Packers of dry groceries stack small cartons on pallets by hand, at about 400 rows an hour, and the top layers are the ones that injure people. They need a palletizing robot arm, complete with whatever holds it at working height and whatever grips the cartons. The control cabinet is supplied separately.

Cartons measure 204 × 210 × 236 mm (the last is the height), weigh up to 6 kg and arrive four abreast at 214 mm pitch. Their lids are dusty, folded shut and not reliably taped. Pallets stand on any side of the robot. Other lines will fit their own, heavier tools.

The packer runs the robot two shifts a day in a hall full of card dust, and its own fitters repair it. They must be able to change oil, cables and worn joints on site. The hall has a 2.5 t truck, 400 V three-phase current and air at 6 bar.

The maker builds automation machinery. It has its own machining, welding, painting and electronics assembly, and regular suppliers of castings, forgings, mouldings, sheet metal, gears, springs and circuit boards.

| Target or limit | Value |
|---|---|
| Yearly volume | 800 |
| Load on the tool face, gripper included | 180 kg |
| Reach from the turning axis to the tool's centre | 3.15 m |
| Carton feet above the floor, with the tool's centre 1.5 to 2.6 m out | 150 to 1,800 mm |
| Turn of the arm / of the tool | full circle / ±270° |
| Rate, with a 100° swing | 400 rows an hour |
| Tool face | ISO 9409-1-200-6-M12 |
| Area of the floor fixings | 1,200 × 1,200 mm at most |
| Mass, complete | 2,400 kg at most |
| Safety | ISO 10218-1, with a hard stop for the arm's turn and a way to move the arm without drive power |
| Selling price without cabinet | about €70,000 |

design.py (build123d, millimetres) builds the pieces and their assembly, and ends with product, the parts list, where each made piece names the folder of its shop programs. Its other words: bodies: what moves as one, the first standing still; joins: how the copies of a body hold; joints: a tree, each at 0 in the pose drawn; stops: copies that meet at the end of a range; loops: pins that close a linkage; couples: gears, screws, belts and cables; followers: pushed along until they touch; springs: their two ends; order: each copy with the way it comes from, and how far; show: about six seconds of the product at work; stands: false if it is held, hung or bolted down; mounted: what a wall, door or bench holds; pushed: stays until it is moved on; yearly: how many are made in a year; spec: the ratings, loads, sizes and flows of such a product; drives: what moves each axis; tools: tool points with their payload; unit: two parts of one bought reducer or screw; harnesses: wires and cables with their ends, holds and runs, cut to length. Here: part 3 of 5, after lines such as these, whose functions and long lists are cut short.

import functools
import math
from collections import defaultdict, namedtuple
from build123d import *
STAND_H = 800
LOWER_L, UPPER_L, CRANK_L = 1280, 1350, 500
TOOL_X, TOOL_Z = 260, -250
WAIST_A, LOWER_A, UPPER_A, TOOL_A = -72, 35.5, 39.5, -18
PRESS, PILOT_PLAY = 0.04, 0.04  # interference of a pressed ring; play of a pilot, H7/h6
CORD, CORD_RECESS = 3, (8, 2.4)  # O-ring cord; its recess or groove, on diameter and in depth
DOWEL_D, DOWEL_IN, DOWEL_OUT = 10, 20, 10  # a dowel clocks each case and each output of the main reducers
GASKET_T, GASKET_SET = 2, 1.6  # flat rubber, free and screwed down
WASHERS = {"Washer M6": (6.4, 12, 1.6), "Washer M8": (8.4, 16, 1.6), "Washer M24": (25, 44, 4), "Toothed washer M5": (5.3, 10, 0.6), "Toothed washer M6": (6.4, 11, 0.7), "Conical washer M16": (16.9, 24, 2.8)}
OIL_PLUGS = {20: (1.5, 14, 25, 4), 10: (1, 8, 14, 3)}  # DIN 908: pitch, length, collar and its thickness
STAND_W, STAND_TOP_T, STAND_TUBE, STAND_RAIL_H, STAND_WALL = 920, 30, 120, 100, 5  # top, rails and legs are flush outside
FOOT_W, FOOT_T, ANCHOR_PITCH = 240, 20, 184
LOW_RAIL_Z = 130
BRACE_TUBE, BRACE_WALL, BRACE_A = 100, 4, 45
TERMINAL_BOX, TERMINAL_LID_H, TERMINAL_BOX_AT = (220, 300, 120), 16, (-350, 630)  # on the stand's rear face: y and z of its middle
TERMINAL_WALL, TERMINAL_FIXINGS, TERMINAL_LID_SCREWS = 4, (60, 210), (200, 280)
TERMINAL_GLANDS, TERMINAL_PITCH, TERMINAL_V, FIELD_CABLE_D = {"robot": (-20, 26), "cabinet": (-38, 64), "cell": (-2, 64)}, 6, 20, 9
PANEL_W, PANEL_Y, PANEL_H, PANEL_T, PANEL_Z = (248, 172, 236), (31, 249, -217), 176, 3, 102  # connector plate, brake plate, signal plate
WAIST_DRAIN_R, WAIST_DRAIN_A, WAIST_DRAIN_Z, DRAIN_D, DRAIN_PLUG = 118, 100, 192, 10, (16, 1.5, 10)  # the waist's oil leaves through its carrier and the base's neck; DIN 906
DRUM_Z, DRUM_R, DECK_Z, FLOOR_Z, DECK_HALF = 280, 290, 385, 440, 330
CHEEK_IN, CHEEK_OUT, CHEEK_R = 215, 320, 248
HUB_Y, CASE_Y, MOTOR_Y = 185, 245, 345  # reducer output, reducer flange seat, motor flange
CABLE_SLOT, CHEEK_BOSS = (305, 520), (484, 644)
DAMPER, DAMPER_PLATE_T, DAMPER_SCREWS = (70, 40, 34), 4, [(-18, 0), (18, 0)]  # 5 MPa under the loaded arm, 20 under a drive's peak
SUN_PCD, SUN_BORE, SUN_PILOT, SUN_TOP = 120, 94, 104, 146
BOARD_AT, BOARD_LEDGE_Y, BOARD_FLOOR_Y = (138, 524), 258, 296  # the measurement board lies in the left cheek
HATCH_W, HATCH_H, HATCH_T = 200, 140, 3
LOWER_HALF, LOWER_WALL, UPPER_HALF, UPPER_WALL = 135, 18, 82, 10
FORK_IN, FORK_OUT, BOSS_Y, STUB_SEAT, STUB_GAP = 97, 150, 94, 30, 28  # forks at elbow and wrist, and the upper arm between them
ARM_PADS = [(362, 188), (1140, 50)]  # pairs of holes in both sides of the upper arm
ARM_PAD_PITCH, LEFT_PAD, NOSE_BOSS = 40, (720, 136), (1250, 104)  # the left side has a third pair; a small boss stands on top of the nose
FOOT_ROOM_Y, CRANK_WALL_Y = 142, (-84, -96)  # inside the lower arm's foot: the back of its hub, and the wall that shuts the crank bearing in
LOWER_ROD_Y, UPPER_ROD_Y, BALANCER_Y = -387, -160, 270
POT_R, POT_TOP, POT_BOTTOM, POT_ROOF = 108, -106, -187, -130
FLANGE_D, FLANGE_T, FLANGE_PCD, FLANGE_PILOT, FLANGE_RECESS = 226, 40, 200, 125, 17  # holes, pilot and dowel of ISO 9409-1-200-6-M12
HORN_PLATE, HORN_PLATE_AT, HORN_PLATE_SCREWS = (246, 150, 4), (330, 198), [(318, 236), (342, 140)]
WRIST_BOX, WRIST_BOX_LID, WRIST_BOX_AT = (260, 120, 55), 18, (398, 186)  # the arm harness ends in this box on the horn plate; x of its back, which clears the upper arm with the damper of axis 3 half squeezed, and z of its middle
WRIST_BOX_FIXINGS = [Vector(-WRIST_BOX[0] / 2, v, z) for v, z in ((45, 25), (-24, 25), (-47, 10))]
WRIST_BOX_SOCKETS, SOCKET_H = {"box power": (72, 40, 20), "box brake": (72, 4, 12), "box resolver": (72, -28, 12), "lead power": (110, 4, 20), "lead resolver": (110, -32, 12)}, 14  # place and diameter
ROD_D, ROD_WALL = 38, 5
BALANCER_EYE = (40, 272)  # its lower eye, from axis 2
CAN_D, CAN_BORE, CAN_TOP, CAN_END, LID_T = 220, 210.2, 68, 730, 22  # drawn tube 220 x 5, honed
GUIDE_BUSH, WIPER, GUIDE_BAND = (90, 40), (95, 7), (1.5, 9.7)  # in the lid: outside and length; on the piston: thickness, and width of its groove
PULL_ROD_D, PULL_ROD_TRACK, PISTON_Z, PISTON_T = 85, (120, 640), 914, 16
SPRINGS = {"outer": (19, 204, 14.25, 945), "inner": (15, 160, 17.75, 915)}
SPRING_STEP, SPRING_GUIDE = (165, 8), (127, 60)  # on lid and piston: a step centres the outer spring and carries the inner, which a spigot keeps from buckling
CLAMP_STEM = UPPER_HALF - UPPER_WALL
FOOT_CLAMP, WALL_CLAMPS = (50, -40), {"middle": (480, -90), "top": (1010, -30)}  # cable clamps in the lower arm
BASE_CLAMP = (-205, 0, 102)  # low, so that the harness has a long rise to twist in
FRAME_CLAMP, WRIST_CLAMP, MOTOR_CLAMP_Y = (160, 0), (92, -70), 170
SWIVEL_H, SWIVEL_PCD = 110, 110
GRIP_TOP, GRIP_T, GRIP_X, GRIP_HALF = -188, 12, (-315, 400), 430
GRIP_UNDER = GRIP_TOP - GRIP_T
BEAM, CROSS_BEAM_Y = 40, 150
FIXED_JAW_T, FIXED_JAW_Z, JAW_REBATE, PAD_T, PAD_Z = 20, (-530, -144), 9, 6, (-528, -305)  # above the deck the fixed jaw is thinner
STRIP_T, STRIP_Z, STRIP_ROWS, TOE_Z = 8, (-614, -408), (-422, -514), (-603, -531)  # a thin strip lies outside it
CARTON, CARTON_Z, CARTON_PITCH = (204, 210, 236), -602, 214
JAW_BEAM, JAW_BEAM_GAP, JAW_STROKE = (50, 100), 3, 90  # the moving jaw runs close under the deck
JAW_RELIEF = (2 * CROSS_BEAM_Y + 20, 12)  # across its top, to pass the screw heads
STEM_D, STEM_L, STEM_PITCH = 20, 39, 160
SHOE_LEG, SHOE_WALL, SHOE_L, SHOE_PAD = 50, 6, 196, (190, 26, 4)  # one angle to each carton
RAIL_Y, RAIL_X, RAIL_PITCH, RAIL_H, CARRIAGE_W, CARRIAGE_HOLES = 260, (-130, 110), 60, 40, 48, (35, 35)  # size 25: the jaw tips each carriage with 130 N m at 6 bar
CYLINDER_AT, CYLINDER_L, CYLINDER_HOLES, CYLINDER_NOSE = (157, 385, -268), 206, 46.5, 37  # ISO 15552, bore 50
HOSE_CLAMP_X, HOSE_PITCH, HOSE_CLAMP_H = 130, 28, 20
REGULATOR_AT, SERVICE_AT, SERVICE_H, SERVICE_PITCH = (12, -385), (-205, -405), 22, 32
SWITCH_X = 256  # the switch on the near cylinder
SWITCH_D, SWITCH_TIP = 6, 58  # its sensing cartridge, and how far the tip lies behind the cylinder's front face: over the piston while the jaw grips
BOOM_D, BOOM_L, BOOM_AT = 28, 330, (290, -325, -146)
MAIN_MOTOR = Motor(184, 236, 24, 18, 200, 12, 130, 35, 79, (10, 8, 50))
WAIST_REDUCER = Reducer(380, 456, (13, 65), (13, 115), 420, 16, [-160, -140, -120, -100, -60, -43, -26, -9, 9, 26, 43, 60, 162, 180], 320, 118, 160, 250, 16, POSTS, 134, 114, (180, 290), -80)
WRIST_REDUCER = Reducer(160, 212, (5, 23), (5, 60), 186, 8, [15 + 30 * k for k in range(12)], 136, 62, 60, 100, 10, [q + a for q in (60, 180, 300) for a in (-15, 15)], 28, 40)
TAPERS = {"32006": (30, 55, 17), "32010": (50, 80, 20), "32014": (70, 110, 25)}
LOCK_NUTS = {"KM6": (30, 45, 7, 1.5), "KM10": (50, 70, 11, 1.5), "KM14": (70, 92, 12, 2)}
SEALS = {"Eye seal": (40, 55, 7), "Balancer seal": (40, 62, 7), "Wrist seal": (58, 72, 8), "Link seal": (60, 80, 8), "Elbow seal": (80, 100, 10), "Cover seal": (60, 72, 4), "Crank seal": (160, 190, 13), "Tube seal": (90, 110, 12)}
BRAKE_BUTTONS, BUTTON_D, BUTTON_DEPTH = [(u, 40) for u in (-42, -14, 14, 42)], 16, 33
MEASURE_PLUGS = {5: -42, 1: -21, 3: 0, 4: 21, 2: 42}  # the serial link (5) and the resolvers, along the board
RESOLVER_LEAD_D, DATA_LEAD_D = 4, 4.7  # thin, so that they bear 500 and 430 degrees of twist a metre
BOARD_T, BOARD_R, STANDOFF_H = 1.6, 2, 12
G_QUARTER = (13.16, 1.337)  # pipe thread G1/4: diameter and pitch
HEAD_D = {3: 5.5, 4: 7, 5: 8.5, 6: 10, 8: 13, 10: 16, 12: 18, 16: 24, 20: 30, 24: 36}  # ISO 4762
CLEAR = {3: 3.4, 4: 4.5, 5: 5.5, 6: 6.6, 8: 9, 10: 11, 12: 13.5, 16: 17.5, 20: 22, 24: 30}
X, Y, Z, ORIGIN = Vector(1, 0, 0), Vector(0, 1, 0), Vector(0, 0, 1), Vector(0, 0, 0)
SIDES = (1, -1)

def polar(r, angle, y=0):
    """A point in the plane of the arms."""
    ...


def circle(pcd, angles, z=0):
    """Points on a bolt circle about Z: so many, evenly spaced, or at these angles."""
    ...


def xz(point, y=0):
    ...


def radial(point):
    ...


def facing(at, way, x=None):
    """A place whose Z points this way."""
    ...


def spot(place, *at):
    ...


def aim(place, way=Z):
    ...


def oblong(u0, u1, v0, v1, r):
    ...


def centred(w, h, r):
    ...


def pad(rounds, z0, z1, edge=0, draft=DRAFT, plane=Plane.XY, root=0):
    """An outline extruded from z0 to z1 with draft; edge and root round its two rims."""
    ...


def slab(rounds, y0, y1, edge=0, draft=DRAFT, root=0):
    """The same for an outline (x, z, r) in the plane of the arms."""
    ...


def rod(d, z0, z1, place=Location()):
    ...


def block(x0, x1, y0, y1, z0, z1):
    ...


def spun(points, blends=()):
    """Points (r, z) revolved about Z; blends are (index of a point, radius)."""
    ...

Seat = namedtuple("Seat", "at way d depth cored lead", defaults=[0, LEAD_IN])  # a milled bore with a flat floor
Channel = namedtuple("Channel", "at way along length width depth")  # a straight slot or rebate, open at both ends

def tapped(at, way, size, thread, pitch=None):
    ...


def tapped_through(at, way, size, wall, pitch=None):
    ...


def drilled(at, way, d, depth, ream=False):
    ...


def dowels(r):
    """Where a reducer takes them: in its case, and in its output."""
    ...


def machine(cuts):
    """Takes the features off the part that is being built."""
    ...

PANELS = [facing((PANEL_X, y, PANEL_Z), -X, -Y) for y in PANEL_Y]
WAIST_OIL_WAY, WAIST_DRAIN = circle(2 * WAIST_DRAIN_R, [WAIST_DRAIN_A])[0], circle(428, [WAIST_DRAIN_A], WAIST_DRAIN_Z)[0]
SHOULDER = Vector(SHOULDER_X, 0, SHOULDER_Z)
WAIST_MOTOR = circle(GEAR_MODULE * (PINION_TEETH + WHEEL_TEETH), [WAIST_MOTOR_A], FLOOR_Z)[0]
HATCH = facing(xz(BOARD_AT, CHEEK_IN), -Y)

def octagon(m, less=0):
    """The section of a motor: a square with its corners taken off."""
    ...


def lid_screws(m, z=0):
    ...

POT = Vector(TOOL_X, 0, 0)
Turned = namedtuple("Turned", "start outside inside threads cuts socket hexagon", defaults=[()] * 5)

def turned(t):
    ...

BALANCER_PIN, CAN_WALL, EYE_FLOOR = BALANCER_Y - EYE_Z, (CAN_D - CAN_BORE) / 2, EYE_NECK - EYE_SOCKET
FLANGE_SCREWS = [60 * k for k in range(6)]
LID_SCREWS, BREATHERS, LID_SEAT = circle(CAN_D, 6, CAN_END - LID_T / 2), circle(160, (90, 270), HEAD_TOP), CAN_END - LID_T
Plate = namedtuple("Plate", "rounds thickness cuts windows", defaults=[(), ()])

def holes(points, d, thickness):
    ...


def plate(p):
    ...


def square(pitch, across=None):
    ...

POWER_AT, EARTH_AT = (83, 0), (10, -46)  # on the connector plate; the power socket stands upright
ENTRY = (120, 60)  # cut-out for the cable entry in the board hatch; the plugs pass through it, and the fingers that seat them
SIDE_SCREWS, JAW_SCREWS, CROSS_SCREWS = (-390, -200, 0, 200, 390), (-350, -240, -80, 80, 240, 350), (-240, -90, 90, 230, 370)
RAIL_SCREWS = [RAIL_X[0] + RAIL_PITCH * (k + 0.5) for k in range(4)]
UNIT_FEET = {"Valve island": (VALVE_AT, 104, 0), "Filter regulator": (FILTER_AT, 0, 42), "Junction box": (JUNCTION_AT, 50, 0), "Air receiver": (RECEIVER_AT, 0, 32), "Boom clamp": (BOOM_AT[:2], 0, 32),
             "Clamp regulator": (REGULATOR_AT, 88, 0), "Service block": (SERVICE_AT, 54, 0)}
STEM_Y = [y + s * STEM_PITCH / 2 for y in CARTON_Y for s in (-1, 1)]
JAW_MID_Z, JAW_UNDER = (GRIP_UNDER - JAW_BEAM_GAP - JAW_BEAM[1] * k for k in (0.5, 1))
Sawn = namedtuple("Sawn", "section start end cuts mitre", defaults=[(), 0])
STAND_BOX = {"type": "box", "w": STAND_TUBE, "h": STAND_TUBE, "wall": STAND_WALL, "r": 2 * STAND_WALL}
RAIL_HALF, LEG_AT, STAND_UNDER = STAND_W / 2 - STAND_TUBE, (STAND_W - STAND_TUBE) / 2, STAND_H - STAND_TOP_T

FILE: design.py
BRACE_RISE = STAND_UNDER - STAND_RAIL_H - LOW_RAIL_Z - STAND_RAIL_H / 2
BRACE_HALF = BRACE_RISE / math.cos(math.radians(BRACE_A)) / 2
ROD_TUBE, BEAM_BAR = {"type": "tube", "d": ROD_D, "wall": ROD_WALL}, {"type": "rect", "w": BEAM, "h": BEAM, "r": 3}
vent = lambda r, z, wall: [drilled((r, 0, z), X, 5, wall + 1)]  # lets the air out while welding

STAND_LEG = Sawn(STAND_BOX, FOOT_T, STAND_UNDER, vent(STAND_TUBE / 2, 50, STAND_WALL))
BOX_FIXINGS = [Vector(-STAND_TUBE / 2, y, TERMINAL_BOX_AT[1] + z) for y, z in square(*TERMINAL_FIXINGS)]
BOX_LEG = STAND_LEG._replace(cuts=[*STAND_LEG.cuts, *[tapped_through(p, -X, 6, STAND_WALL) for p in BOX_FIXINGS]])
STAND_RAIL = Sawn({**STAND_BOX, "w": STAND_RAIL_H}, -RAIL_HALF, RAIL_HALF, vent(STAND_RAIL_H / 2, 0, STAND_WALL))
STAND_BRACE = Sawn({"type": "box", "w": BRACE_TUBE, "h": BRACE_TUBE, "wall": BRACE_WALL, "r": 2 * BRACE_WALL}, -BRACE_HALF, BRACE_HALF, vent(BRACE_TUBE / 2, 0, BRACE_WALL), BRACE_A)
LOWER_ROD = Sawn(ROD_TUBE, EYE_FLOOR, LOWER_L - EYE_FLOOR, vent(ROD_D / 2, 120, ROD_WALL))
UPPER_ROD = Sawn(ROD_TUBE, EYE_FLOOR, UPPER_L - EYE_FLOOR, vent(ROD_D / 2, 120, ROD_WALL))
CAN = Sawn({"type": "tube", "d": CAN_D, "wall": CAN_WALL}, CAN_TOP, CAN_END, [drilled(p, radial(p), 10.2, CAN_WALL + 1) for p in LID_SCREWS])
SIDE_BEAM = Sawn(BEAM_BAR, -GRIP_HALF, GRIP_HALF, [*[drilled((0, BEAM / 2, z), Y, CLEAR[8], BEAM + 1) for z in SIDE_SCREWS], *[tapped((-BEAM / 2, 0, z), -X, 8, 24) for z in JAW_SCREWS]])
CROSS_BEAM = Sawn(BEAM_BAR, GRIP_X[0] + BEAM, GRIP_X[1], [*[tapped((0, -BEAM / 2, z), -Y, 8, 20) for z in CROSS_SCREWS], tapped((0, BEAM / 2, HOSE_CLAMP_X), Y, 6, 18)])
JAW_BAR = Sawn({"type": "rect", "w": JAW_BEAM[0], "h": JAW_BEAM[1], "r": 2}, -GRIP_HALF, GRIP_HALF, [
    *[Channel(Vector(0, -JAW_BEAM[1] / 2, s * RAIL_Y), -Y, X, JAW_BEAM[0], CARRIAGE_W + 1, RAIL_H - JAW_BEAM_GAP) for s in SIDES],  # the carriages are let into it
    Channel(Y * -JAW_BEAM[1] / 2, -Y, X, JAW_BEAM[0], *JAW_RELIEF),
    *[drilled((u, JAW_BEAM[1] / 2, s * RAIL_Y + v), Y, CLEAR[6], GRIP_UNDER - RAIL_H - JAW_UNDER + 1) for s in SIDES for u, v in square(*CARRIAGE_HOLES)],
    *[tapped((0, JAW_BEAM[1] / 2, y), Y, 8, 23) for y in STEM_Y],
    *[cut for s in SIDES for at in [Vector(-JAW_BEAM[0] / 2, JAW_MID_Z - CYLINDER_AT[2], s * CYLINDER_AT[1])] for cut in (Seat(at, -X, 18, 11, 0, 0), drilled(at, -X, CLEAR[10], JAW_BEAM[0] + 1))]])
JAW_SHOE = Sawn({"type": "angle", "w": SHOE_LEG, "h": SHOE_LEG, "wall": SHOE_WALL}, -SHOE_L / 2, SHOE_L / 2, [drilled((JAW_BEAM[0] / 2, 0, s * STEM_PITCH / 2), -Y, CLEAR[8], SHOE_WALL + 1) for s in SIDES])
JAW_TOE = Sawn({"type": "rect", "w": FIXED_JAW_T + PAD_T, "h": TOE_Z[1] - TOE_Z[0], "r": 3}, -GRIP_HALF, GRIP_HALF)
BOOM = Sawn({"type": "tube", "d": BOOM_D, "wall": 5.5}, 0, BOOM_L, [tapped(Z * BOOM_L, Z, 18, 22, 1)])


def sawn(bar):
    s, over = bar.section, 100 if bar.mitre else 0
    with BuildPart() as part:
        with BuildSketch(Plane.XY.offset(bar.start - over)):
            if s["type"] == "tube":
                Circle(s["d"] / 2)
                Circle(s["d"] / 2 - s["wall"], mode=Mode.SUBTRACT)
            elif s["type"] == "angle":
                Rectangle(s["w"], s["wall"], align=Align.MIN)
                Rectangle(s["wall"], s["h"], align=Align.MIN)
            else:
                RectangleRounded(s["w"], s["h"], s["r"])
            if s["type"] == "box":
                RectangleRounded(s["w"] - 2 * s["wall"], s["h"] - 2 * s["wall"], s["r"] - s["wall"], mode=Mode.SUBTRACT)
        extrude(amount=bar.end - bar.start + 2 * over)
        if bar.mitre:
            normal = Vector(-math.tan(math.radians(bar.mitre)), 0, 1)
            split(bisect_by=Plane(Z * bar.start, z_dir=normal), keep=Keep.TOP)
            split(bisect_by=Plane(Z * bar.end, z_dir=normal), keep=Keep.BOTTOM)
        machine(bar.cuts)
    return part.part


def make_stand_leg():
    return sawn(STAND_LEG)


def make_box_leg():
    return sawn(BOX_LEG)


def make_stand_rail():
    return sawn(STAND_RAIL)


def make_stand_brace():
    return sawn(STAND_BRACE)


def make_lower_rod():
    return sawn(LOWER_ROD)


def make_upper_rod():
    return sawn(UPPER_ROD)


def make_can():
    return sawn(CAN)


def make_side_beam():
    return sawn(SIDE_BEAM)


def make_cross_beam():
    return sawn(CROSS_BEAM)


def make_jaw_beam():
    return sawn(JAW_BAR)


def make_jaw_shoe():
    return sawn(JAW_SHOE)


def make_jaw_toe():
    return sawn(JAW_TOE)


def make_boom():
    return sawn(BOOM)


BALANCER_L = (polar(LOWER_L, 90 - LOWER_A) - xz(BALANCER_EYE)).length
SPRING_RAISED = {"outer": 0, "inner": SPRING_STEP[1]}
SPRING_FITTED = {which: LID_SEAT - (BALANCER_L - PISTON_Z) - 2 * raised for which, raised in SPRING_RAISED.items()}


def make_outer_spring():
    wire, outside, *_ = SPRINGS["outer"]
    return make_ring(outside - 2 * wire, outside, SPRING_FITTED["outer"])


def make_inner_spring():
    wire, outside, *_ = SPRINGS["inner"]
    return make_ring(outside - 2 * wire, outside, SPRING_FITTED["inner"])


# ================================================================ standard parts
ON_FLOOR, HANGING = (Align.CENTER, Align.CENTER, Align.MIN), (Align.CENTER, Align.CENTER, Align.MAX)


def make_ring(bore, outside, width, z=0):
    with BuildPart() as part:
        with BuildSketch(Plane.XY.offset(z)):
            Circle(outside / 2)
            if bore:
                Circle(bore / 2, mode=Mode.SUBTRACT)
        extrude(amount=width)
    return part.part


def make_screw(d, length):
    """ISO 4762."""
    with BuildPart() as part:
        Cylinder(HEAD_D[d] / 2, d, align=ON_FLOOR)
        chamfer(part.edges().sort_by(Axis.Z)[-1], d / 10)
        Cylinder(d / 2, length, align=HANGING)
        with BuildSketch(Plane.XY.offset(d)):
            RegularPolygon(0.4 * d, 6, major_radius=False)
        extrude(amount=-0.55 * d, mode=Mode.SUBTRACT)
    return part.part

def make_button_screw(d, length):
    """ISO 7380."""
    with BuildPart() as part:
        add(spun([(0, -length), (d / 2, -length), (d / 2, 0), (0.88 * d, 0), (0.88 * d, 0.12 * d), (0.7 * d, 0.38 * d), (0.4 * d, 0.55 * d), (0, 0.55 * d)]))
        with BuildSketch(Plane.XY.offset(0.55 * d)):
            RegularPolygon(0.3 * d, 6, major_radius=False)
        extrude(amount=-0.35 * d, mode=Mode.SUBTRACT)
    return part.part


def make_set_screw(d, length):
    """ISO 4026."""
    with BuildPart() as part:
        Cylinder(d / 2, length, align=HANGING)
        with BuildSketch():
            RegularPolygon(d / 4, 6, major_radius=False)
        extrude(amount=-d / 2, mode=Mode.SUBTRACT)
    return part.part


def make_spring_pin(d, length):
    """ISO 8752, as it sits in its hole."""
    with BuildPart() as part:
        Cylinder(d / 2, length)
        chamfer(part.edges().filter_by(GeomType.CIRCLE), 1.2)
        Cylinder(d / 2 - 2.5, length, mode=Mode.SUBTRACT)
        Box(d, 1.4, length, align=(Align.MIN, Align.CENTER, Align.CENTER), mode=Mode.SUBTRACT)
    return part.part


def make_hex_nut(d, flats, height):
    with BuildPart() as part:
        with BuildSketch():
            RegularPolygon(flats / 2, 6, major_radius=False)
            Circle(d / 2, mode=Mode.SUBTRACT)
        extrude(amount=height)
    return part.part


def make_standoff():
    with BuildPart() as part:
        add(make_hex_nut(3, 5.5, STANDOFF_H))
        add(rod(3, -6, STANDOFF_H - 7))
    return part.part


def make_lock_nut(size):
    d, outside, width, _ = LOCK_NUTS[size]
    with BuildPart() as part:
        add(spun([(d / 2, 0), (outside / 2 - 4, 0), (outside / 2, 2.5), (outside / 2, width), (d / 2, width)]))
        with PolarLocations(outside / 2, 4):
            Box(5, 6, 2 * width, mode=Mode.SUBTRACT)
    return part.part


def raceway(size, z):
    bore, outside, _ = TAPERS[size]
    return 0.3 * outside + 0.2 * bore + 0.2 * z


def make_taper_cup(size):
    """The outer ring of a taper roller bearing, its back on z = 0."""
    _, outside, width = TAPERS[size]
    return spun([(raceway(size, 0), 0), (outside / 2 - 1, 0), (outside / 2, 1), (outside / 2, 0.76 * width), (raceway(size, 0.76 * width), 0.76 * width)])


def make_taper_cone(size):
    """The inner ring, with the envelope of its rollers."""
    bore, outside, width = TAPERS[size]
    rib, low, high = bore / 2 + (outside - bore) / 5, 0.1 * width, 0.86 * width
    return spun([(bore / 2, 0), (rib - 1, 0), (rib - 1, low), (raceway(size, low) - 0.05, low), (raceway(size, high) - 0.05, high), (rib, high), (rib, width), (bore / 2 + 1, width), (bore / 2, width - 1)])


def make_bearing_ring(size, outer):
    bore, outside, width = size
    middle = (bore + outside) / 2
    return make_ring(middle + 0.1, outside, width) if outer else make_ring(bore, middle, width)


def make_seal(name):
    return make_lip_seal(*SEALS[name])


def make_lip_seal(bore, outside, width):
    t = min(width / 4, 2)
    return spun([(bore / 2 + 1, 0), (outside / 2, 0), (outside / 2, width), (outside / 2 - t, width), (outside / 2 - t, t), (bore / 2 + t + 1, t), (bore / 2 + t, width - 1), (bore / 2, width - 1), (bore / 2, width - 2)])


def make_wiper():
    r, (outside, width) = PULL_ROD_D / 2, WIPER
    return spun([(r + 1.5, 0), (outside / 2, 0), (outside / 2, width), (r + 2.5, width), (r + 0.8, width + 3), (r - 0.05, width + 3), (r - 0.05, width + 2), (r + 1.5, width - 2)])


def make_o_ring(bore):
    """At its free size. It hugs its pilot or the inside of its groove, and the flange squeezes it by a fifth."""
    with BuildPart() as part:
        with Locations(Z * -CORD_RECESS[1] / 2):
            Torus((bore + CORD) / 2, CORD / 2)
    return part.part


def make_oil_plug(d):
    """DIN 908."""
    _, length, collar, thickness = OIL_PLUGS[d]
    with BuildPart() as part:
        Cylinder(collar / 2, thickness, align=ON_FLOOR)
        Cylinder(d / 2, length, align=HANGING)
        with BuildSketch(Plane.XY.offset(thickness)):
            RegularPolygon(d / 4, 6, major_radius=False)
        extrude(amount=-d / 4 - 2.5, mode=Mode.SUBTRACT)
    return part.part


def make_drain_coupling():
    with BuildPart() as part:
        add(spun([(0, -14), (10, -14), (10, 0), (11, 0), (11, 22), (16, 24), (16, 40), (13, 43), (0, 43)]))
        add(make_hex_nut(20, 30, 10))
    return part.part


def make_breather():
    """A flat sintered breather, M16x1.5."""
    # The pores of its disc are drawn as holes
    with BuildPart() as part:
        add([make_hex_nut(14, 19, 5), make_ring(11, 16, 9, -8), rod(14, 2, 6)])
        with GridLocations(3.5, 3.5, 3, 3):
            Cylinder(1.2, 6, align=ON_FLOOR, mode=Mode.SUBTRACT)
    return part.part


def make_damper_plate():
    return plate(Plate(centred(*DAMPER[:2], 5), DAMPER_PLATE_T, holes(DAMPER_SCREWS, CLEAR[6], DAMPER_PLATE_T)))


def make_damper():
    with BuildPart() as part:
        add(pad(centred(*DAMPER[:2], 5), DAMPER_PLATE_T, DAMPER[2], 2, 1))
        add([rod(HEAD_D[6] + 1.5, 0, DAMPER[2], Pos(u, v)) for u, v in DAMPER_SCREWS], mode=Mode.SUBTRACT)
    return part.part


def make_brake_button():
    """Its head seats on z = 0."""
    # The plunger's 2.5 mm of travel is not drawn
    with BuildPart() as part:
        add(turned(Turned(7 - BUTTON_DEPTH, [(BUTTON_D - 2, -15), (BUTTON_D, 0), (18, 2), (12, 5)])))
        add([block(u - 0.25, u + 0.25, -1.4, 1.4, -BUTTON_DEPTH, 8 - BUTTON_DEPTH) for u in (-4, 4)])
    return part.part


def pilot(d, z0, z1):
    """A unit's pilot for a seat of this size, with a lead-in at each end."""
    r = (d - PILOT_PLAY) / 2
    return spun([(0, z0), (r - 1, z0), (r, z0 + 1.5), (r, z1 - 1.5), (r - 1, z1), (0, z1)])


# ================================================================ servomotors: the flange lies on z = 0, the shaft points to -Z, the sockets to +X
def motor_stations(m):
    """Along the motor: the ends of the stator, of the rear bearing wall, of the brake and of the resolver."""
    return [round(m.length * f) for f in (0.15, 0.58, 0.63, 0.7, 0.86, 0.97)]


def motor_room(m):
    return round(0.8 * m.width)


def motor_sockets(m):
    """Mouth and diameter of the power and the resolver socket."""
    return [(Vector(m.width / 2 + 24, y, m.length - 30), d) for y, d in (((-18, 26), (20, 12)) if m is MAIN_MOTOR else ((-13, 20), (16, 12)))]


def motor_bearing(m):
    journal = 5 * (m.shaft // 5 + 1)
    return journal, journal + 28, motor_stations(m)[3] - motor_stations(m)[2]


def motor_seal(m):
    """It sits flush in the pilot, with its lip toward the reducer's oil."""
    journal = motor_bearing(m)[0]
    return journal, journal + 15, 7


def make_motor_housing(m):
    z, seat = motor_stations(m), motor_bearing(m)[1]
    with BuildPart() as part:
        add(pad(octagon(m), m.flange, m.length, draft=0))
        add([rod(HEAD_D[m.screw] + 4, 0, m.length, Pos(p)) for p in circle(m.pcd, 4)], mode=Mode.SUBTRACT)
        add(pad(centred(m.width, m.width, m.width / 8), 0, m.flange, draft=0))
        add(pilot(m.pilot, -6, 2))
        add(facing((m.width / 2, 0, m.length - 28), X) * pad(centred(m.width / 4 + 32, 52, 6), -4, 16, 3))  # connector box
        add([rod(d, -18, 0, facing(at, X)) for at, d in motor_sockets(m)])
        add([rod(CLEAR[m.screw], 0, m.flange, Pos(p)) for p in circle(m.pcd, 4)], mode=Mode.SUBTRACT)
        add([rod(motor_room(m), m.flange + 4, z[2]), rod(motor_room(m), z[3], m.length), rod(seat, 2, m.length), rod(motor_seal(m)[1], -6, 2)], mode=Mode.SUBTRACT)
        add([rod(5, -14, 0, Pos(p)) for p in lid_screws(m, m.length)], mode=Mode.SUBTRACT)
    return part.part


def make_motor_stator(m):
    (z0, z1, *_), r, bore = motor_stations(m), motor_room(m) / 2, round(0.25 * m.width) + 0.6
    return spun([(bore, z0), (bore + 4, z0), (bore + 4, z0 - 7), (r - 5, z0 - 7), (r - 5, z0), (r, z0), (r, z1), (r - 5, z1), (r - 5, z1 + 7), (bore + 4, z1 + 7), (bore + 4, z1), (bore, z1)])


def make_key(m):
    """DIN 6885 A, where it lies in the motor's shaft."""
    width, height, length = m.key
    with BuildPart() as part:
        with BuildSketch(Plane.YZ.offset(m.shaft / 2 - 0.625 * height)):
            with Locations((0, -4 - m.out / 2)):
                SlotOverall(length, width, rotation=90)
        extrude(amount=height)
    return part.part


def make_motor_rotor(m):
    z, journal = motor_stations(m), motor_bearing(m)[0]
    with BuildPart() as part:
        add(turned(Turned(-m.out, [(m.shaft, -8), (journal, z[0]), (2 * round(0.25 * m.width), z[1]), (journal, z[3]), (journal - 6, z[5])])))
        add([make_key(m), rod(m.screw - 2, -m.out, 2 * m.screw - m.out)], mode=Mode.SUBTRACT)
    return part.part


def make_motor_bearing(m):
    journal, outside, width = motor_bearing(m)
    return make_ring(journal + 0.06, outside, width)


def make_motor_brake(m):
    z, r, bore = motor_stations(m), motor_room(m) / 2 - 6, motor_bearing(m)[0] / 2 - 2.8
    return spun([(bore, z[3]), (r, z[3]), (r, z[4] - 12), (r - 8, z[4] - 12), (r - 8, z[4] - 6), (r, z[4] - 6), (r, z[4]), (bore, z[4])])


def make_resolver(m):
    z = motor_stations(m)
    return make_ring(motor_bearing(m)[0] - 5.4, round(0.4 * m.width), z[5] - z[4], z[4])


# ================================================================ cycloidal reducers: the output face lies on z = 0, the motor toward +Z
def disc_room(r):
    """Diameter and ends of the room in which the two cycloid discs run."""
    return r.carrier + 8, round(0.3 * r.height), round(0.72 * r.height)


def carrier_posts(r, play=0):
    _, z0, z1 = disc_room(r)
    ends, n = circle(r.out_pcd, r.out_angles), len(r.out_angles) // 3
    return [pad([(p.X, p.Y, r.out_screw * 0.9 + play) for p in ends[k:k + n]], z0, z1, draft=0) for k in range(0, 3 * n, n)]


def crank_places(r):
    return [Pos(p) for p in circle(2 * r.crank_r, [0, 120, 240])]


def make_reducer_case(r):
    room, z0, z1 = disc_room(r)
    with BuildPart() as part:
        add([rod(r.flange, *r.flange_z), pilot(r.body, r.case_z[0], r.flange_z[1] + 15), rod(r.body - 12, *r.case_z)])
        add([rod(r.carrier + 0.2, 0, r.height), rod(room, z0, z1)], mode=Mode.SUBTRACT)
        add([rod(r.screw if r is WAIST_REDUCER else CLEAR[r.screw], r.flange_z[0] + 8 * (r is WAIST_REDUCER), r.flange_z[1], Pos(p)) for p in circle(r.pcd, r.angles)], mode=Mode.SUBTRACT)
        if r is WRIST_REDUCER:
            add([rod(HEAD_D[r.screw] + 1, 0, r.flange_z[0] + r.screw, Pos(p)) for p in circle(r.pcd, r.angles)], mode=Mode.SUBTRACT)
        else:
            add(rod(DOWEL_D + 0.2, -DOWEL_OUT - 2, DOWEL_OUT + 2, Pos(dowels(r)[0] + Z * r.flange_z[r is WAIST_REDUCER])), mode=Mode.SUBTRACT)
    return part.part


def make_reducer_carrier(r):
    _, z0, z1 = disc_room(r)
    with BuildPart() as part:
        add([pilot(r.spigot, -6, 2), rod(r.carrier, 0, z0), rod(r.carrier, z1, r.height), *carrier_posts(r)])
        add(rod(r.sun + 1, z0, r.height), mode=Mode.SUBTRACT)
        add([rod(round(r.carrier / 10), 8, r.height, place) for place in crank_places(r)], mode=Mode.SUBTRACT)
        add([rod(r.out_screw, 0, 20, Pos(p)) if r is WRIST_REDUCER else rod(CLEAR[r.out_screw], 0, r.height, Pos(p)) for p in circle(r.out_pcd, r.out_angles)], mode=Mode.SUBTRACT)
        if r.face_rings:  # an O-ring inside and one outside the screws keep the oil in
            add([*[make_ring(d, d + CORD_RECESS[0], CORD_RECESS[1]) for d in r.face_rings], rod(DOWEL_D + 0.2, 0, DOWEL_OUT + 2, Pos(dowels(r)[1]))], mode=Mode.SUBTRACT)
        if r is WAIST_REDUCER:
            add([rod(SUN_BORE, -6, z0), rod(SEALS["Tube seal"][1], -6, SEALS["Tube seal"][2] - 6), rod(DRAIN_D, 0, z0, Pos(WAIST_OIL_WAY))], mode=Mode.SUBTRACT)
        if r is WRIST_REDUCER:
            add(rod(r.sun + 1, -6, z0), mode=Mode.SUBTRACT)
    return part.part


def make_reducer_disc(r):
    room, z0, z1 = disc_room(r)
    with BuildPart() as part:
        add(make_ring(r.sun + 8, room - 1, (z1 - z0) / 2 - 1, z0 + 0.5))
        add([*carrier_posts(r, 2), *[rod(round(r.carrier / 10), 0, z1, place) for place in crank_places(r)]], mode=Mode.SUBTRACT)
    return part.part


def make_reducer_crankshaft(r):
    """An eccentric shaft with its spur gear."""
    return turned(Turned(8, [(round(r.carrier / 10), r.height + 3), (2 * r.crank_r - r.sun - 1, r.height + 3 + r.out_screw)]))


def make_input_gear(r, m):
    """It is sold with the reducer, and keyed on the motor's shaft."""
    with BuildPart() as part:
        add(turned(Turned(-m.out - 8, [(r.sun, -8)], [(CLEAR[m.screw - 2], -m.out - 1), (m.shaft, -8)])))
        add(block(0, m.shaft / 2 + 0.41 * m.key[1], -m.key[0] / 2, m.key[0] / 2, -m.out, 0), mode=Mode.SUBTRACT)
    return part.part


def make_waist_sun():
    _, z0, z1 = disc_room(WAIST_REDUCER)
    with BuildPart() as part:
        add(turned(Turned(z0 + 0.1, [(WAIST_REDUCER.sun + 7, z1 - 0.1), (WAIST_REDUCER.sun + 0.9, WAIST_REDUCER.height), (WAIST_REDUCER.sun, SUN_TOP), (SUN_PILOT - 0.04, SUN_TOP + 12)], [(SUN_BORE, SUN_TOP + 12)])))
        add([rod(6, -14, 0, Pos(p)) for p in circle(SUN_PCD, 6, SUN_TOP)], mode=Mode.SUBTRACT)
    return part.part


# ================================================================ connectors and cable clamps
SIGNAL_PLUG_H, POWER_GLAND_H, POWER_HOOD_A = 84, 30, 35
POWER_GLAND = facing((12, 0, 104), polar(1, 90 + POWER_HOOD_A))  # on the hood's slanted face


def make_cable_clamp(bore):
    """A hinged, lined clamp on a tapped stem; the cable runs along X."""
    # Its hinge and catch are not drawn
    with BuildPart() as part:
        Cylinder(9, CLAMP_STEM - bore / 2 - 1, align=ON_FLOOR)
        add(rod(bore + 14, -12, 12, facing(Z * CLAMP_STEM, X)))
        add([rod(bore, -13, 13, facing(Z * CLAMP_STEM, X)), rod(8, 0, 18)], mode=Mode.SUBTRACT)
    return part.part


def make_power_socket():
    """A size 24B bulkhead housing; the plate's face lies on z = 0."""
    with BuildPart() as part:
        add([pad(centred(140, 43, 4), 0, 6, draft=0), pad(centred(120, 43, 4), 6, 28, draft=0), pad(centred(110, 34, 3), -14, 0, draft=0)])
        add([rod(4, 0, 6, Pos(u, v)) for u, v in square(130, 32)], mode=Mode.SUBTRACT)
    return part.part


def make_power_plug():
    """Its angled hood, with the gland pointing down and away, and a locking lever along each side."""
    with BuildPart() as part:
        with BuildSketch(Plane.XZ) as side:
            Polygon((-60, 28), (60, 28), (60, 58), *[(p.X, p.Z) for p in (spot(POWER_GLAND, s * 26, 0, 0) for s in SIDES)], (-60, 48), align=None)
            fillet(side.vertices().filter_by_position(Axis.Y, 40, 200), 8)
        extrude(amount=21.5, both=True)
        fillet(part.edges().filter_by(Plane.XZ).filter_by_position(Axis.Z, 30, 200), 4)
        add([POWER_GLAND * make_hex_nut(28, 34, 20), rod(30, 0, POWER_GLAND_H, POWER_GLAND)])
        add([slab([(-44, 37, 5), (44, 37, 5)], s * 21, s * 24, draft=0) for s in SIDES])
        add([rod(8, -27, 27, facing((s * 44, 0, 37), Y)) for s in SIDES])
    return part.part


def make_bulkhead(d, collar, out):
    """A round socket or hose union that a nut holds in a plate."""
    with BuildPart() as part:
        add([make_hex_nut(d - 2, collar, 5), rod(d, -16, 1), rod(d - 2, 0, out)])
    return part.part


def make_signal_plug():
    return turned(Turned(20, [(28, 46), (25, 72), (18, SIGNAL_PLUG_H)]))


GLAND_AT = {name: facing((u, -TERMINAL_BOX[1] / 2, z), -Y) for name, (u, z) in TERMINAL_GLANDS.items()}


def terminal_shell(floor, rim, edge):
    """A tray, with a post in each corner."""
    (w, h, _), inside = TERMINAL_BOX, floor + math.copysign(TERMINAL_WALL, rim - floor)
    with BuildPart() as part:
        add(pad(centred(w, h, 8), rim, floor, edge, 0))
        with BuildSketch(Plane.XY.offset(inside)):
            Rectangle(w - 2 * TERMINAL_WALL, h - 2 * TERMINAL_WALL)
            with Locations(*square(*TERMINAL_LID_SCREWS)):
                RectangleRounded(18, 18, 2, mode=Mode.SUBTRACT)
        extrude(amount=rim - inside, mode=Mode.SUBTRACT)
    return part.part


def make_terminal_box():
    rim = TERMINAL_BOX[2] - TERMINAL_LID_H
    with BuildPart() as part:
        add(terminal_shell(0, rim, 0))
        add([rod(4, rim - 17, rim, Pos(*p)) for p in square(*TERMINAL_LID_SCREWS)], mode=Mode.SUBTRACT)
        add([rod(CLEAR[6], 0, TERMINAL_WALL, Pos(LEG_AT + TERMINAL_BOX_AT[0] + u, v)) for u, v in square(*TERMINAL_FIXINGS)], mode=Mode.SUBTRACT)
        add([rod(16, -TERMINAL_WALL, 0, at) for at in GLAND_AT.values()], mode=Mode.SUBTRACT)
    return part.part


def make_terminal_box_lid():
    with BuildPart() as part:
        add(terminal_shell(TERMINAL_BOX[2], TERMINAL_BOX[2] - TERMINAL_LID_H, 3))
        with Locations(*flat(square(*TERMINAL_LID_SCREWS), TERMINAL_BOX[2])):
            CounterBoreHole(CLEAR[4] / 2, 4, 5)
    return part.part


def make_terminal_row():
    """Twelve two-level terminals, their levels linked, on a 35 mm rail."""
    with BuildPart() as part:
        with Locations((TERMINAL_GLANDS["robot"][0], TERMINAL_V + 25, TERMINAL_WALL)):
            Box(110, 35, 7.5, align=ON_FLOOR)
            with Locations((0, 0, 7.5)), GridLocations(TERMINAL_PITCH, 0, 12, 1):
                Box(TERMINAL_PITCH - 0.3, 50, 62, align=ON_FLOOR)
    return part.part


def make_box_gland():
    """M16, drawn tight on its cable."""
    with BuildPart() as part:
        add([make_hex_nut(16, 19, 5.5), Pos(0, 0, 9) * make_hex_nut(16, 19, 8), spun([(0, -8), (8, -8), (8, 0), (9, 0), (9, 23), (0, 23)], [(4, 4)])])
        add(rod(FIELD_CABLE_D + 0.1, -8, 23), mode=Mode.SUBTRACT)
    return part.part


def make_wrist_box():
    """Its left end lies on the horn plate; the sockets are in its back, beyond the upper arm's sweep."""
    w, h, depth = WRIST_BOX
    with BuildPart() as part:
        add(pad(centred(w, h, 6), depth - WRIST_BOX_LID, 0, 3, 0))
        add(pad(centred(w - 32, h - 8, 12), 4, depth, draft=0), mode=Mode.SUBTRACT)
        for u, v, d in WRIST_BOX_SOCKETS.values():
            add([rod(d, -SOCKET_H, 0, Pos(u, v)), Pos(u, v, -4) * make_hex_nut(d - 2, d + 4, 4)])
        add([rod(6, 0, 14, facing(p, X)) for p in WRIST_BOX_FIXINGS], mode=Mode.SUBTRACT)
    return part.part


def make_wrist_box_lid():
    """With the heads of its four captive screws."""
    w, h, depth = WRIST_BOX
    with BuildPart() as part:
        add(pad(centred(w, h, 6), depth - WRIST_BOX_LID, depth, 3, 0))
        add(pad(centred(w - 32, h - 8, 12), 0, depth - 4, draft=0), mode=Mode.SUBTRACT)
        with Locations(*flat(square(w - 20, h - 20), depth)):
            Hole(4.5, 5)
            Cylinder(3.5, 5, align=HANGING)
            Box(1.2, 8, 3, mode=Mode.SUBTRACT)
    return part.part


def make_cable_entry():
    """A split rubber cable entry, with a way for each lead of the measurement board."""
    with BuildPart() as part:
        add([pad(centred(*ENTRY, 4), 0, HATCH_T, draft=0), pad(centred(ENTRY[0] + 10, ENTRY[1] + 10, 8), HATCH_T, HATCH_T + 3, draft=0), pad(centred(ENTRY[0] + 1.2, ENTRY[1] + 1.2, 4), 0, -1.8, draft=20)])
        add([rod((DATA_LEAD_D if k == 5 else RESOLVER_LEAD_D) + 0.1, -3, 8, Pos(u, 0)) for k, u in MEASURE_PLUGS.items()], mode=Mode.SUBTRACT)
    return part.part


# ================================================================ gripper units
SWIVEL_ARM = Vector(-228, 0, 24)  # end of the swivel's port arm


def make_swivel_rotor():
    with BuildPart() as part:
        add([rod(FLANGE_PILOT - 0.04, 0, 6), rod(FLANGE_D, -16, 0), rod(130, -82, -16), rod(176, -SWIVEL_H, -82)])
        add([*[rod(CLEAR[12], -16, 0, Pos(p)) for p in circle(FLANGE_PCD, FLANGE_SCREWS)], rod(12.04, -16, 0, Pos(circle(FLANGE_PCD, [30])[0]))], mode=Mode.SUBTRACT)
        add([rod(12, 0, 24, Pos(p)) for p in circle(SWIVEL_PCD, 6, -SWIVEL_H)], mode=Mode.SUBTRACT)
        add(rod(150, -33.8, -16))
    return part.part


def make_swivel_stator():
    with BuildPart() as part:
        add(make_ring(130.2, 176, 47.8, -81.8))
        with BuildSketch(Plane.XZ):
            Polygon((-80, -66), (-80, -44), (-122, -44), (-122, SWIVEL_ARM.Z + 11), (SWIVEL_ARM.X, SWIVEL_ARM.Z + 11), (SWIVEL_ARM.X, SWIVEL_ARM.Z - 11), (-146, SWIVEL_ARM.Z - 11), (-146, -66), align=None)
        extrude(amount=12, both=True)
        add(Pos(SWIVEL_ARM) * pad(centred(30, 56, 6), -16, 12, 2, 0))
    return part.part


CYLINDER_PORTS = [Vector(0, 52, z) for z in (-16.5, 16.5 - CYLINDER_L)]


def make_cylinder_body():
    """With its two flow controls, and the stroke adjuster at its rear."""
    with BuildPart() as part:
        add([pad(centred(65, 65, 6), z, z - 33, draft=0) for z in (0, 33 - CYLINDER_L)])
        add([rod(56, -CYLINDER_L, 0), rod(40, -CYLINDER_L - 60, 26.8), rod(30, -CYLINDER_L - 150, -CYLINDER_L), rod(39, -CYLINDER_L - 150, -CYLINDER_L - 115)])
        add([rod(8, -33, 33 - CYLINDER_L, Pos(u, v)) for u, v in square(CYLINDER_HOLES + 2)])
        add([rod(14, -21, 0, facing(port, Y)) for port in CYLINDER_PORTS])
        add([rod(50, -33, 33 - CYLINDER_L), rod(20.2, -34, 27)], mode=Mode.SUBTRACT)
        add([rod(8, z - 16, z + 16, Pos(u, v)) for u, v in square(CYLINDER_HOLES) for z in (0, -CYLINDER_L)], mode=Mode.SUBTRACT)
    return part.part


def make_cylinder_rod():
    return turned(Turned(33.1 - CYLINDER_L, [(49.8, 72.9 - CYLINDER_L), (20, CYLINDER_NOSE), (16, CYLINDER_NOSE + 32)]))


SWITCH_LEAD = Vector(51, 30, CYLINDER_AT[0] - SWITCH_X)


def make_cylinder_switch():
    """Its holder clips onto two tie rods of the cylinder."""
    rods = (CYLINDER_HOLES + 2) / 2
    with BuildPart() as part:
        with BuildSketch(Plane.XY.offset(SWITCH_LEAD.Z)):
            Polygon((rods - 2, -34), (38, -34), (38, 30), (rods - 2, 30), align=None)
            Circle(29, mode=Mode.SUBTRACT)
            with Locations((rods, rods), (rods, -rods)):
                Circle(4, mode=Mode.SUBTRACT)
        extrude(amount=10, both=True)
        add(Pos(0, 0, SWITCH_LEAD.Z) * pad(oblong(34, 56, -28, 16, 3), -17, 17, 2, 0, root=2))
        add(rod(SWITCH_D, SWITCH_LEAD.Z, -SWITCH_TIP, Pos(28.2 + SWITCH_D / 2, 0)))  # the cartridge lies along the barrel
        add([rod(9, -15, 0, facing(SWITCH_LEAD, Y)), rod(8, 0, 14, facing((45, -27, SWITCH_LEAD.Z), -Y)), rod(30, 13, 19, facing((45, -27, SWITCH_LEAD.Z), -Y))])  # lead sleeve, and the knob that locks it
    return part.part


def make_rail():
    """A size 25 profile rail along X, its foot on z = 0."""
    with BuildPart() as part:
        add(block(*RAIL_X, -11.5, 11.5, 0, 22))
        add([block(*RAIL_X, s * 8.3, s * 12, 9, 15) for s in SIDES], mode=Mode.SUBTRACT)
        with Locations(*[(x, 0, 22) for x in RAIL_SCREWS]):
            CounterBoreHole(3.5, 5.5, 9)
    return part.part


def make_carriage():
    with BuildPart() as part:
        add(block(-42, 42, -CARRIAGE_W / 2, CARRIAGE_W / 2, 5.5, RAIL_H))
        add([block(-50, 50, -11.55, 11.55, 14.95, 22.05), block(-50, 50, -8.35, 8.35, 9, 15), block(-50, 50, -11.55, 11.55, 0, 9.05)], mode=Mode.SUBTRACT)
        add([rod(6, RAIL_H - 8, RAIL_H, Pos(u, v)) for u, v in square(*CARRIAGE_HOLES)], mode=Mode.SUBTRACT)
    return part.part


UNIT_FOOT_T = 6


def on_foot(name, solids, bores=()):
    """A unit on its mounting foot with two holes."""
    _, u, v = UNIT_FEET[name]
    with BuildPart() as part:
        add([pad([(-u, -v, 14), (u, v, 14)], 0, UNIT_FOOT_T, draft=0), *solids])
        add([*[rod(CLEAR[6], 0, UNIT_FOOT_T, Pos(s * u, s * v)) for s in SIDES], *bores], mode=Mode.SUBTRACT)
    return part.part


def fitting(at, way):
    """A push-in fitting for 8 mm hose, with its mouth at this place."""
    return facing(at, way) * spun([(0, -16), (8, -16), (8, -9), (6.5, -9), (6.5, -4), (5, -4), (5, -2), (7, -2), (7, 0), (0, 0)])


def knob(d, z0, z1):
    with BuildPart() as part:
        with BuildSketch(Plane.XY.offset(z0)):
            Circle(d / 2)
            with PolarLocations(0.54 * d, 8, 22.5):
                Circle(d / 10, mode=Mode.SUBTRACT)
        extrude(amount=z1 - z0)
    return part.part


VALVE_U, VALVE_H = {"near": 57, "far": -57}, 102  # each cylinder has an upright valve of its own, and both are switched alike
VALVE_PORTS = {"near opening": ((91, 0, 86), X), "near closing": ((91, 0, 52), X), "far opening": ((-57, 32, 80), Y), "far closing": ((-57, 32, 50), Y), "supply": ((-94, 0, 18), -X)}
VALVE_SOCKET = Vector(0, 0, 74)


def make_valve_island():
    """A manifold with two valves, their plug module between them, and two silencers in front."""
    return on_foot("Valve island", [
        pad(centred(160, 48, 4), 0, 32, 2, 0), pad(centred(44, 40, 4), 32, 62, 3, 0), rod(12, -13, 0, Pos(VALVE_SOCKET)),
        *[Pos(u, 0) * pad(centred(w, d, 3), z0, z1, draft=0) for u in VALVE_U.values() for w, d, z0, z1 in ((40, 36, 32, VALVE_H), (44, 40, 32, 38), (44, 40, VALVE_H - 6, VALVE_H))],
        *[rod(8, 0, 22, facing((u + s * 9, 0, 80), -Y)) for u in VALVE_U.values() for s in SIDES],  # hand overrides
        *[facing((u, -23, 18), -Y) * spun([(0, 0), (8, 0), (8, 7), (7, 7), (5, 26), (0, 26)]) for u in (48, 68)], *[fitting(*port) for port in VALVE_PORTS.values()]])


def make_valve_coil():
    """With its retaining nut."""
    with BuildPart() as part:
        add([pad(centred(21, 32, 3), 0, 36, 2, 0), knob(15, 36, 44)])
    return part.part


REGULATOR_U, GAUGE_Z = 43, 98
REGULATOR_PORTS = {"in": ((-78, -10, 20), -X), "out": ((REGULATOR_U - 38, 10, GAUGE_Z), -X)}
GAUGE_AT, PRESSURE_PORT, PRESSURE_SOCKET = facing((REGULATOR_U, -22, GAUGE_Z), -Y), Vector(-REGULATOR_U, -20, 32), Z * 60


def make_clamp_regulator():
    """It sets the jaw's force. Its sub-base also carries the pressure switch."""
    at = Pos(REGULATOR_U, 0)
    return on_foot("Clamp regulator", [
        pad(oblong(-64, -22, -34, 14, 3), 0, PRESSURE_PORT.Z, draft=0), pad(oblong(-30, REGULATOR_U, -12, 12, 3), 0, 18, 2, 0), at * spun([(0, 0), (21, 0), (21, 14), (17, 18), (19, 76), (0, 76)]),
        at * pad(centred(48, 44, 6), 74, 122, 3, 0, root=3), rod(28, 122, 134, at), at * knob(38, 134, 160), *[fitting(*port) for port in REGULATOR_PORTS.values()]],
        [rod(G_QUARTER[0], -11, 0, port) for port in (Pos(PRESSURE_PORT), GAUGE_AT)])


def make_pressure_switch():
    with BuildPart() as part:
        add([pad(centred(42, 28, 4), 0, 52, 3, 0), rod(8, -9, 0, Pos(PRESSURE_SOCKET)), rod(G_QUARTER[0], -8, 0)])
        with Locations((0, -14, 34)):
            Box(30, 2, 18, mode=Mode.SUBTRACT)  # display
            with Locations(*[(u, 0, -21) for u in (-11, 0, 11)]):
                Box(8, 3, 7)  # keys
    return part.part


def make_gauge_case():
    """With its pointer, which is drawn fixed"""
    with BuildPart() as part:
        add(spun([(0, 0), (7, 0), (7, 4), (26, 4), (26, 24), (23, 24), (23, 18), (2, 18), (2, 22), (0, 22)]))
        add([pad([(0, 0, 2.5), (-12, 12, 0.6)], 21, 22.5, draft=0), rod(G_QUARTER[0], -8, 0)])
    return part.part


def make_gauge_dial():
    with BuildPart() as part:
        add(make_ring(4, 46, 2, 18))
        with Locations((0, 0, 20)), PolarLocations(19, 11, -45, 270, endpoint=True):
            Box(5, 1, 1, mode=Mode.SUBTRACT)
    return part.part


SERVICE_PORTS = {"in": ((-SERVICE_PITCH / 2, 26, 12), Y), "out": ((SERVICE_PITCH, 28, SERVICE_H + 14), Y)}
SERVICE_FITTINGS = {"Safety valve": -SERVICE_PITCH, "Dump valve": 0}


def make_service_block():
    """A distributor on the deck's edge; the air goes on through the elbow at its end."""
    elbow = Pos(SERVICE_PITCH, 0, SERVICE_H)
    return on_foot("Service block", [pad(centred(92, 24, 2), 0, SERVICE_H, 1, 0), elbow * make_hex_nut(8, 17, 5), elbow * spun([(0, 0), (8.4, 0), (8.4, 26), (0, 26)], [(2, 4)]), rod(12, 0, 14, elbow * facing(Z * 14, Y)),
                                     *[fitting(*port) for port in SERVICE_PORTS.values()]], [rod(G_QUARTER[0], SERVICE_H - 11, SERVICE_H, Pos(u, 0)) for u in SERVICE_FITTINGS.values()])


def make_safety_valve():
    with BuildPart() as part:
        add([rod(G_QUARTER[0], -8, 20), make_hex_nut(10, 17, 8), knob(18, 20, 28)])
    return part.part


def make_dump_valve():
    """It empties the receiver before anyone works at the jaw."""
    with BuildPart() as part:
        add([rod(G_QUARTER[0], -8, 15), make_hex_nut(10, 17, 11), rod(6, 15, 22), knob(28, 21, 29)])
    return part.part


def make_filter_regulator():
    """With windows in its bowl guard, and a fluted knob."""
    return on_foot("Filter regulator", [spun([(0, 0), (27, 0), (30, 90), (30, 150), (26, 160), (24, 222), (0, 222)]), pad(centred(62, 56, 6), 96, 146, 3, 0), knob(56, 222, 252), rod(36, 252, 260), rod(9, 260, 280),
                                        *[fitting((u, 42, 122), Y) for u in (-16, 16)], facing((0, -27, 122), -Y) * make_hex_nut(8, 17, 8)],
                   [Rot(0, 0, a) * block(25, 32, -4, 4, 24, 80) for a in range(0, 360, 60)])


JUNCTION_PORTS = {"bus": ((-52, 14, 160), -X), "valves": ((-52, -8, 125), -X), "stack": ((-18, -42, 116), -Y), "jaw": ((20, -42, 116), -Y), "pressure": ((-18, -42, 250), -Y)}


def make_junction_box():
    """With five ports in use, three capped ones, a lamp beside each front port, and an earth stud on top."""
    front = [(u, z) for u in (-18, 20) for z in (116, 183, 250)]
    return on_foot("Junction box", [pad(centred(40, 24, 3), 0, 92, draft=0), pad(centred(78, 58, 6), 90, 272, 4, 0, root=4), *[rod(12, -14, 0, facing(*port)) for port in JUNCTION_PORTS.values()],
                                    *[facing((u, -28, z), -Y) * knob(18, 0, 6) for u, z in front], *[rod(4, 0, 3, facing((u, -28, z - 15), -Y)) for u, z in front], rod(9, 272, 292, Pos(16, 0))])


RECEIVER_PORTS = {"in": ((152, 0, 122), X), "out": ((80, -31, 122), -Y)}


def make_air_receiver():
    """On two legs, with its drain cock between them."""
    return on_foot("Air receiver", [block(-24, 24, -13, 13, 0, UNIT_FOOT_T), *[block(s * 18, s * 24, -13, 13, 0, 112) for s in SIDES], rod(22, 72, 108), rod(10, 50, 72), knob(18, 36, 50),
                                    facing(Z * 122, X) * spun([(0, -82), (6, -82), (6, -72), (12, -72), (19, -58), (19, 138), (0, 138)], [(5, 2)]), *[rod(42, u - 5, u + 5, facing(Z * 122, X)) for u in (-21, 21)],
                                    *[fitting(*port) for port in RECEIVER_PORTS.values()]])


BOOM_SCREW = Vector(0, -22, BOOM_AT[2] - GRIP_TOP + 22)  # it draws the slit shut


def make_boom_clamp():
    height = BOOM_AT[2] - GRIP_TOP
    return on_foot("Boom clamp", [pad(centred(50, 44, 4), 0, height + 32, 3, 0)],
                   [rod(BOOM_D, -26, 26, facing(Z * height, X)), block(-26, 26, -0.75, 0.75, height, height + 33), rod(CLEAR[6], 0, 22, facing(BOOM_SCREW, Y)), rod(6, 22, 44, facing(BOOM_SCREW, Y))])


def make_hose_clamp():
    with BuildPart() as part:
        add(pad(centred(HOSE_PITCH + 20, 16, 3), 0, HOSE_CLAMP_H, 2, 0))
        add([rod(CLEAR[6], 0, HOSE_CLAMP_H), *[rod(8.2, -9, 9, facing((s * HOSE_PITCH / 2, 0, HOSE_CLAMP_H / 2), Y)) for s in SIDES]], mode=Mode.SUBTRACT)
    return part.part


def make_stack_sensor():
    with BuildPart() as part:
        add([rod(18, -18, 50), make_hex_nut(17, 24, 4)])
    return part.part


def make_carton():
    with BuildPart() as part:
        Box(*CARTON, align=(Align.MIN, Align.CENTER, Align.MIN))
        fillet(part.edges(), 3)
    return part.part


# ================================================================ the links' places, in the pose as drawn
FRAME = Pos(0, 0, STAND_H)
BASE = FRAME * Rot(0, 0, -WAIST_A)
STAND = Rot(0, 0, -WAIST_A)
AXIS_2 = spot(FRAME, SHOULDER)
ELBOW = AXIS_2 + polar(LOWER_L, 90 - LOWER_A)
WRIST_PIVOT = ELBOW + polar(UPPER_L, -UPPER_A)
CRANK_PIN, TAIL_PIN = (p + polar(CRANK_L, 180 - UPPER_A) for p in (AXIS_2, ELBOW))
LOWER, BAR = (Pos(p) * Rot(0, LOWER_A - 90, 0) for p in (AXIS_2, CRANK_PIN))
CRANK, UPPER = (Pos(p) * Rot(0, UPPER_A, 0) for p in (AXIS_2, ELBOW))
LINK, WRIST = Pos(ELBOW), Pos(WRIST_PIVOT)
UNDER_WRIST = WRIST * Pos(TOOL_X, 0, TOOL_Z)
TOOL = UNDER_WRIST * Rot(0, 0, TOOL_A)
BALANCER_TOP, BALANCER_FOOT = ELBOW + Y * BALANCER_Y, AXIS_2 + xz(BALANCER_EYE, BALANCER_Y)
CAN_AT, PULL_AT = facing(BALANCER_TOP, BALANCER_FOOT - BALANCER_TOP, Y), facing(BALANCER_FOOT, BALANCER_TOP - BALANCER_FOOT, Y)
MOTOR_AT = {1: FRAME * Pos(WAIST_MOTOR), 2: facing(AXIS_2 + Y * MOTOR_Y, Y, -Z), 3: facing(AXIS_2 - Y * MOTOR_Y, -Y, -Z), 4: WRIST * facing(POT + Z * POT_TOP, Z, Y)}
CONNECTORS, BRAKE_PANEL, SIGNAL_PANEL = BASE * PANELS[0], BASE * PANELS[1] * Pos(0, 0, GASKET_SET), BASE * PANELS[2]
POWER_PLACE = CONNECTORS * Pos(*POWER_AT, PANEL_T) * Rot(0, 0, 90)

TERMINALS = STAND * facing((-STAND_W / 2, *TERMINAL_BOX_AT), -X, -Y)
WRIST_BOX_PLACE = WRIST * facing(xz(WRIST_BOX_AT, HORN_PLATE[2] - FORK_IN + WRIST_BOX[0] / 2), X, Y)
BOARD_PLACE = FRAME * HATCH * Pos(0, 0, CHEEK_IN - BOARD_LEDGE_Y + STANDOFF_H)
CLAMP_AT = {
    "base": BASE * facing(BASE_CLAMP, -Z), "frame": FRAME * Pos(*FRAME_CLAMP, FLOOR_Z),
    **{f"motor {axis}": FRAME * facing((CABLE_SLOT[0], s * MOTOR_CLAMP_Y, FLOOR_Z), Z, Y) for axis, s in ((2, 1), (3, -1))},
    "foot": LOWER * facing(xz(FOOT_CLAMP, FOOT_ROOM_Y), -Y), **{name: LOWER * facing(xz(p, LOWER_HALF - LOWER_WALL), -Y) for name, p in WALL_CLAMPS.items()},
    **{name: UPPER * facing((x, CLAMP_STEM, z - ARM_PAD_PITCH / 2), -Y, polar(1, tilt)) for name, (x, z), tilt in zip(("root", "nose"), ARM_PADS, (0, -10))},
    "wrist": WRIST * facing(xz(WRIST_CLAMP, FORK_IN), -Y, polar(1, -65)),
}
TRUNK_D, BRANCH_D, MOTOR_LEAD_D = 20, 14, 10  # the harness in the waist, in the arms and to a motor

# ================================================================ assembly, step by step
PLACES, BODIES, JOINS, STEPS, CLAMPS = defaultdict(list), defaultdict(list), [], [[]], {}


def place(piece, body, *places):
    """Adds copies of a piece to a body, and gives their names."""
    names = [f"{piece}-{len(PLACES[piece]) + k + 1}" for k in range(len(places))]
    PLACES[piece] += places
    BODIES[body] += names
    return names


def step(names, way=None, travel=100, path=None):
    STEPS[-1].append({"put": names, **({"path": path} if path else {} if way is None else {"from": way, "travel": travel})})
    return names[0]


def put(piece, body, places, way=None, travel=100, path=None, **joined):
    """One step of the order. The copies come along their own Z unless a way is given; press=copy, weld=copy and so on join them."""
    places = places if isinstance(places, list) else [places]
    names = place(piece, body, *places)
    JOINS.extend([name, other, how] for name in names for how, other in joined.items())
    return step(names, aim(places[0]) if way is None else way, travel, path)


def aside():
    """Starts a group on the bench."""
    STEPS.append([])


def fit(name, way=None, travel=100, path=None):
    """Ends the group, and fits it."""
    steps = STEPS.pop()
    STEPS[-1].append({"group": name, "steps": steps})
    step([f"@{name}"], way, travel, path)


def screws(d, length, body, on, points, kind="Screw", way=Z, washer=None, travel=None, path=None):
    """Toothed washers bite through the paint, and so lock their screws and earth their cover."""
    # All other screws go in with locking liquid, which is not listed among the joins
    places = [on * facing(p, way) for p in points]
    if washer:
        put(washer, body, places, travel=travel or length + 5, path=path)
        places = [at * Pos(0, 0, WASHERS[washer][2]) for at in places]
    put(f"{kind} M{d}x{length}", body, places, travel=travel or length + 5, path=path)


def flat(points, z):
    return [(u, v, z) for u, v in points]


def clamp_on_stud(piece, body, where, out=None):
    """out: the way on from there, where the stud does not point into the open."""
    for name, z in (("Stud M8x25", 12), (piece, 0)):
        CLAMPS[where] = put(name, body, CLAMP_AT[where] * Pos(0, 0, z), travel=200, path=out and [aim(CLAMP_AT[where]) * 70, out])


def reducer(kind, r, at, case_body, carrier_body):
    _, z0, z1 = disc_room(r)
    return [*place(f"{kind} reducer case", case_body, at), *place(f"{kind} reducer carrier", carrier_body, at),
            *place(f"{kind} reducer disc", carrier_body, at, at * Pos(0, 0, (z1 - z0) / 2)), *place(f"{kind} reducer crankshaft", carrier_body, *[at * p for p in crank_places(r)])]


def face_rings(r, body, output):
    """Grease holds them in the output's grooves."""
    for d in r.face_rings:
        put(f"O-ring {d}", body, output * facing(ORIGIN, -Z), travel=20)


def press_dowel(body, mouth, into, travel=30):
    put("Dowel", body, mouth * Pos(0, 0, -DOWEL_IN), travel=travel, press=into)


def fit_dampers(body, link, seats):
    for seat in seats:
        bonded = place("Damper plate", body, link * seat) + place("Damper", body, link * seat)
        JOINS.append([*bonded, "glue"])
        step(bonded, aim(link * seat), 25)
        screws(6, 12, body, link * seat, flat(DAMPER_SCREWS, DAMPER_PLATE_T), travel=DAMPER[2] + 12)


def plug_ports(body, link, ports):
    """Once the bearings behind them are filled with grease."""
    for port in ports:
        put("Grease plug", body, link * facing(port.at, port.way), travel=15)
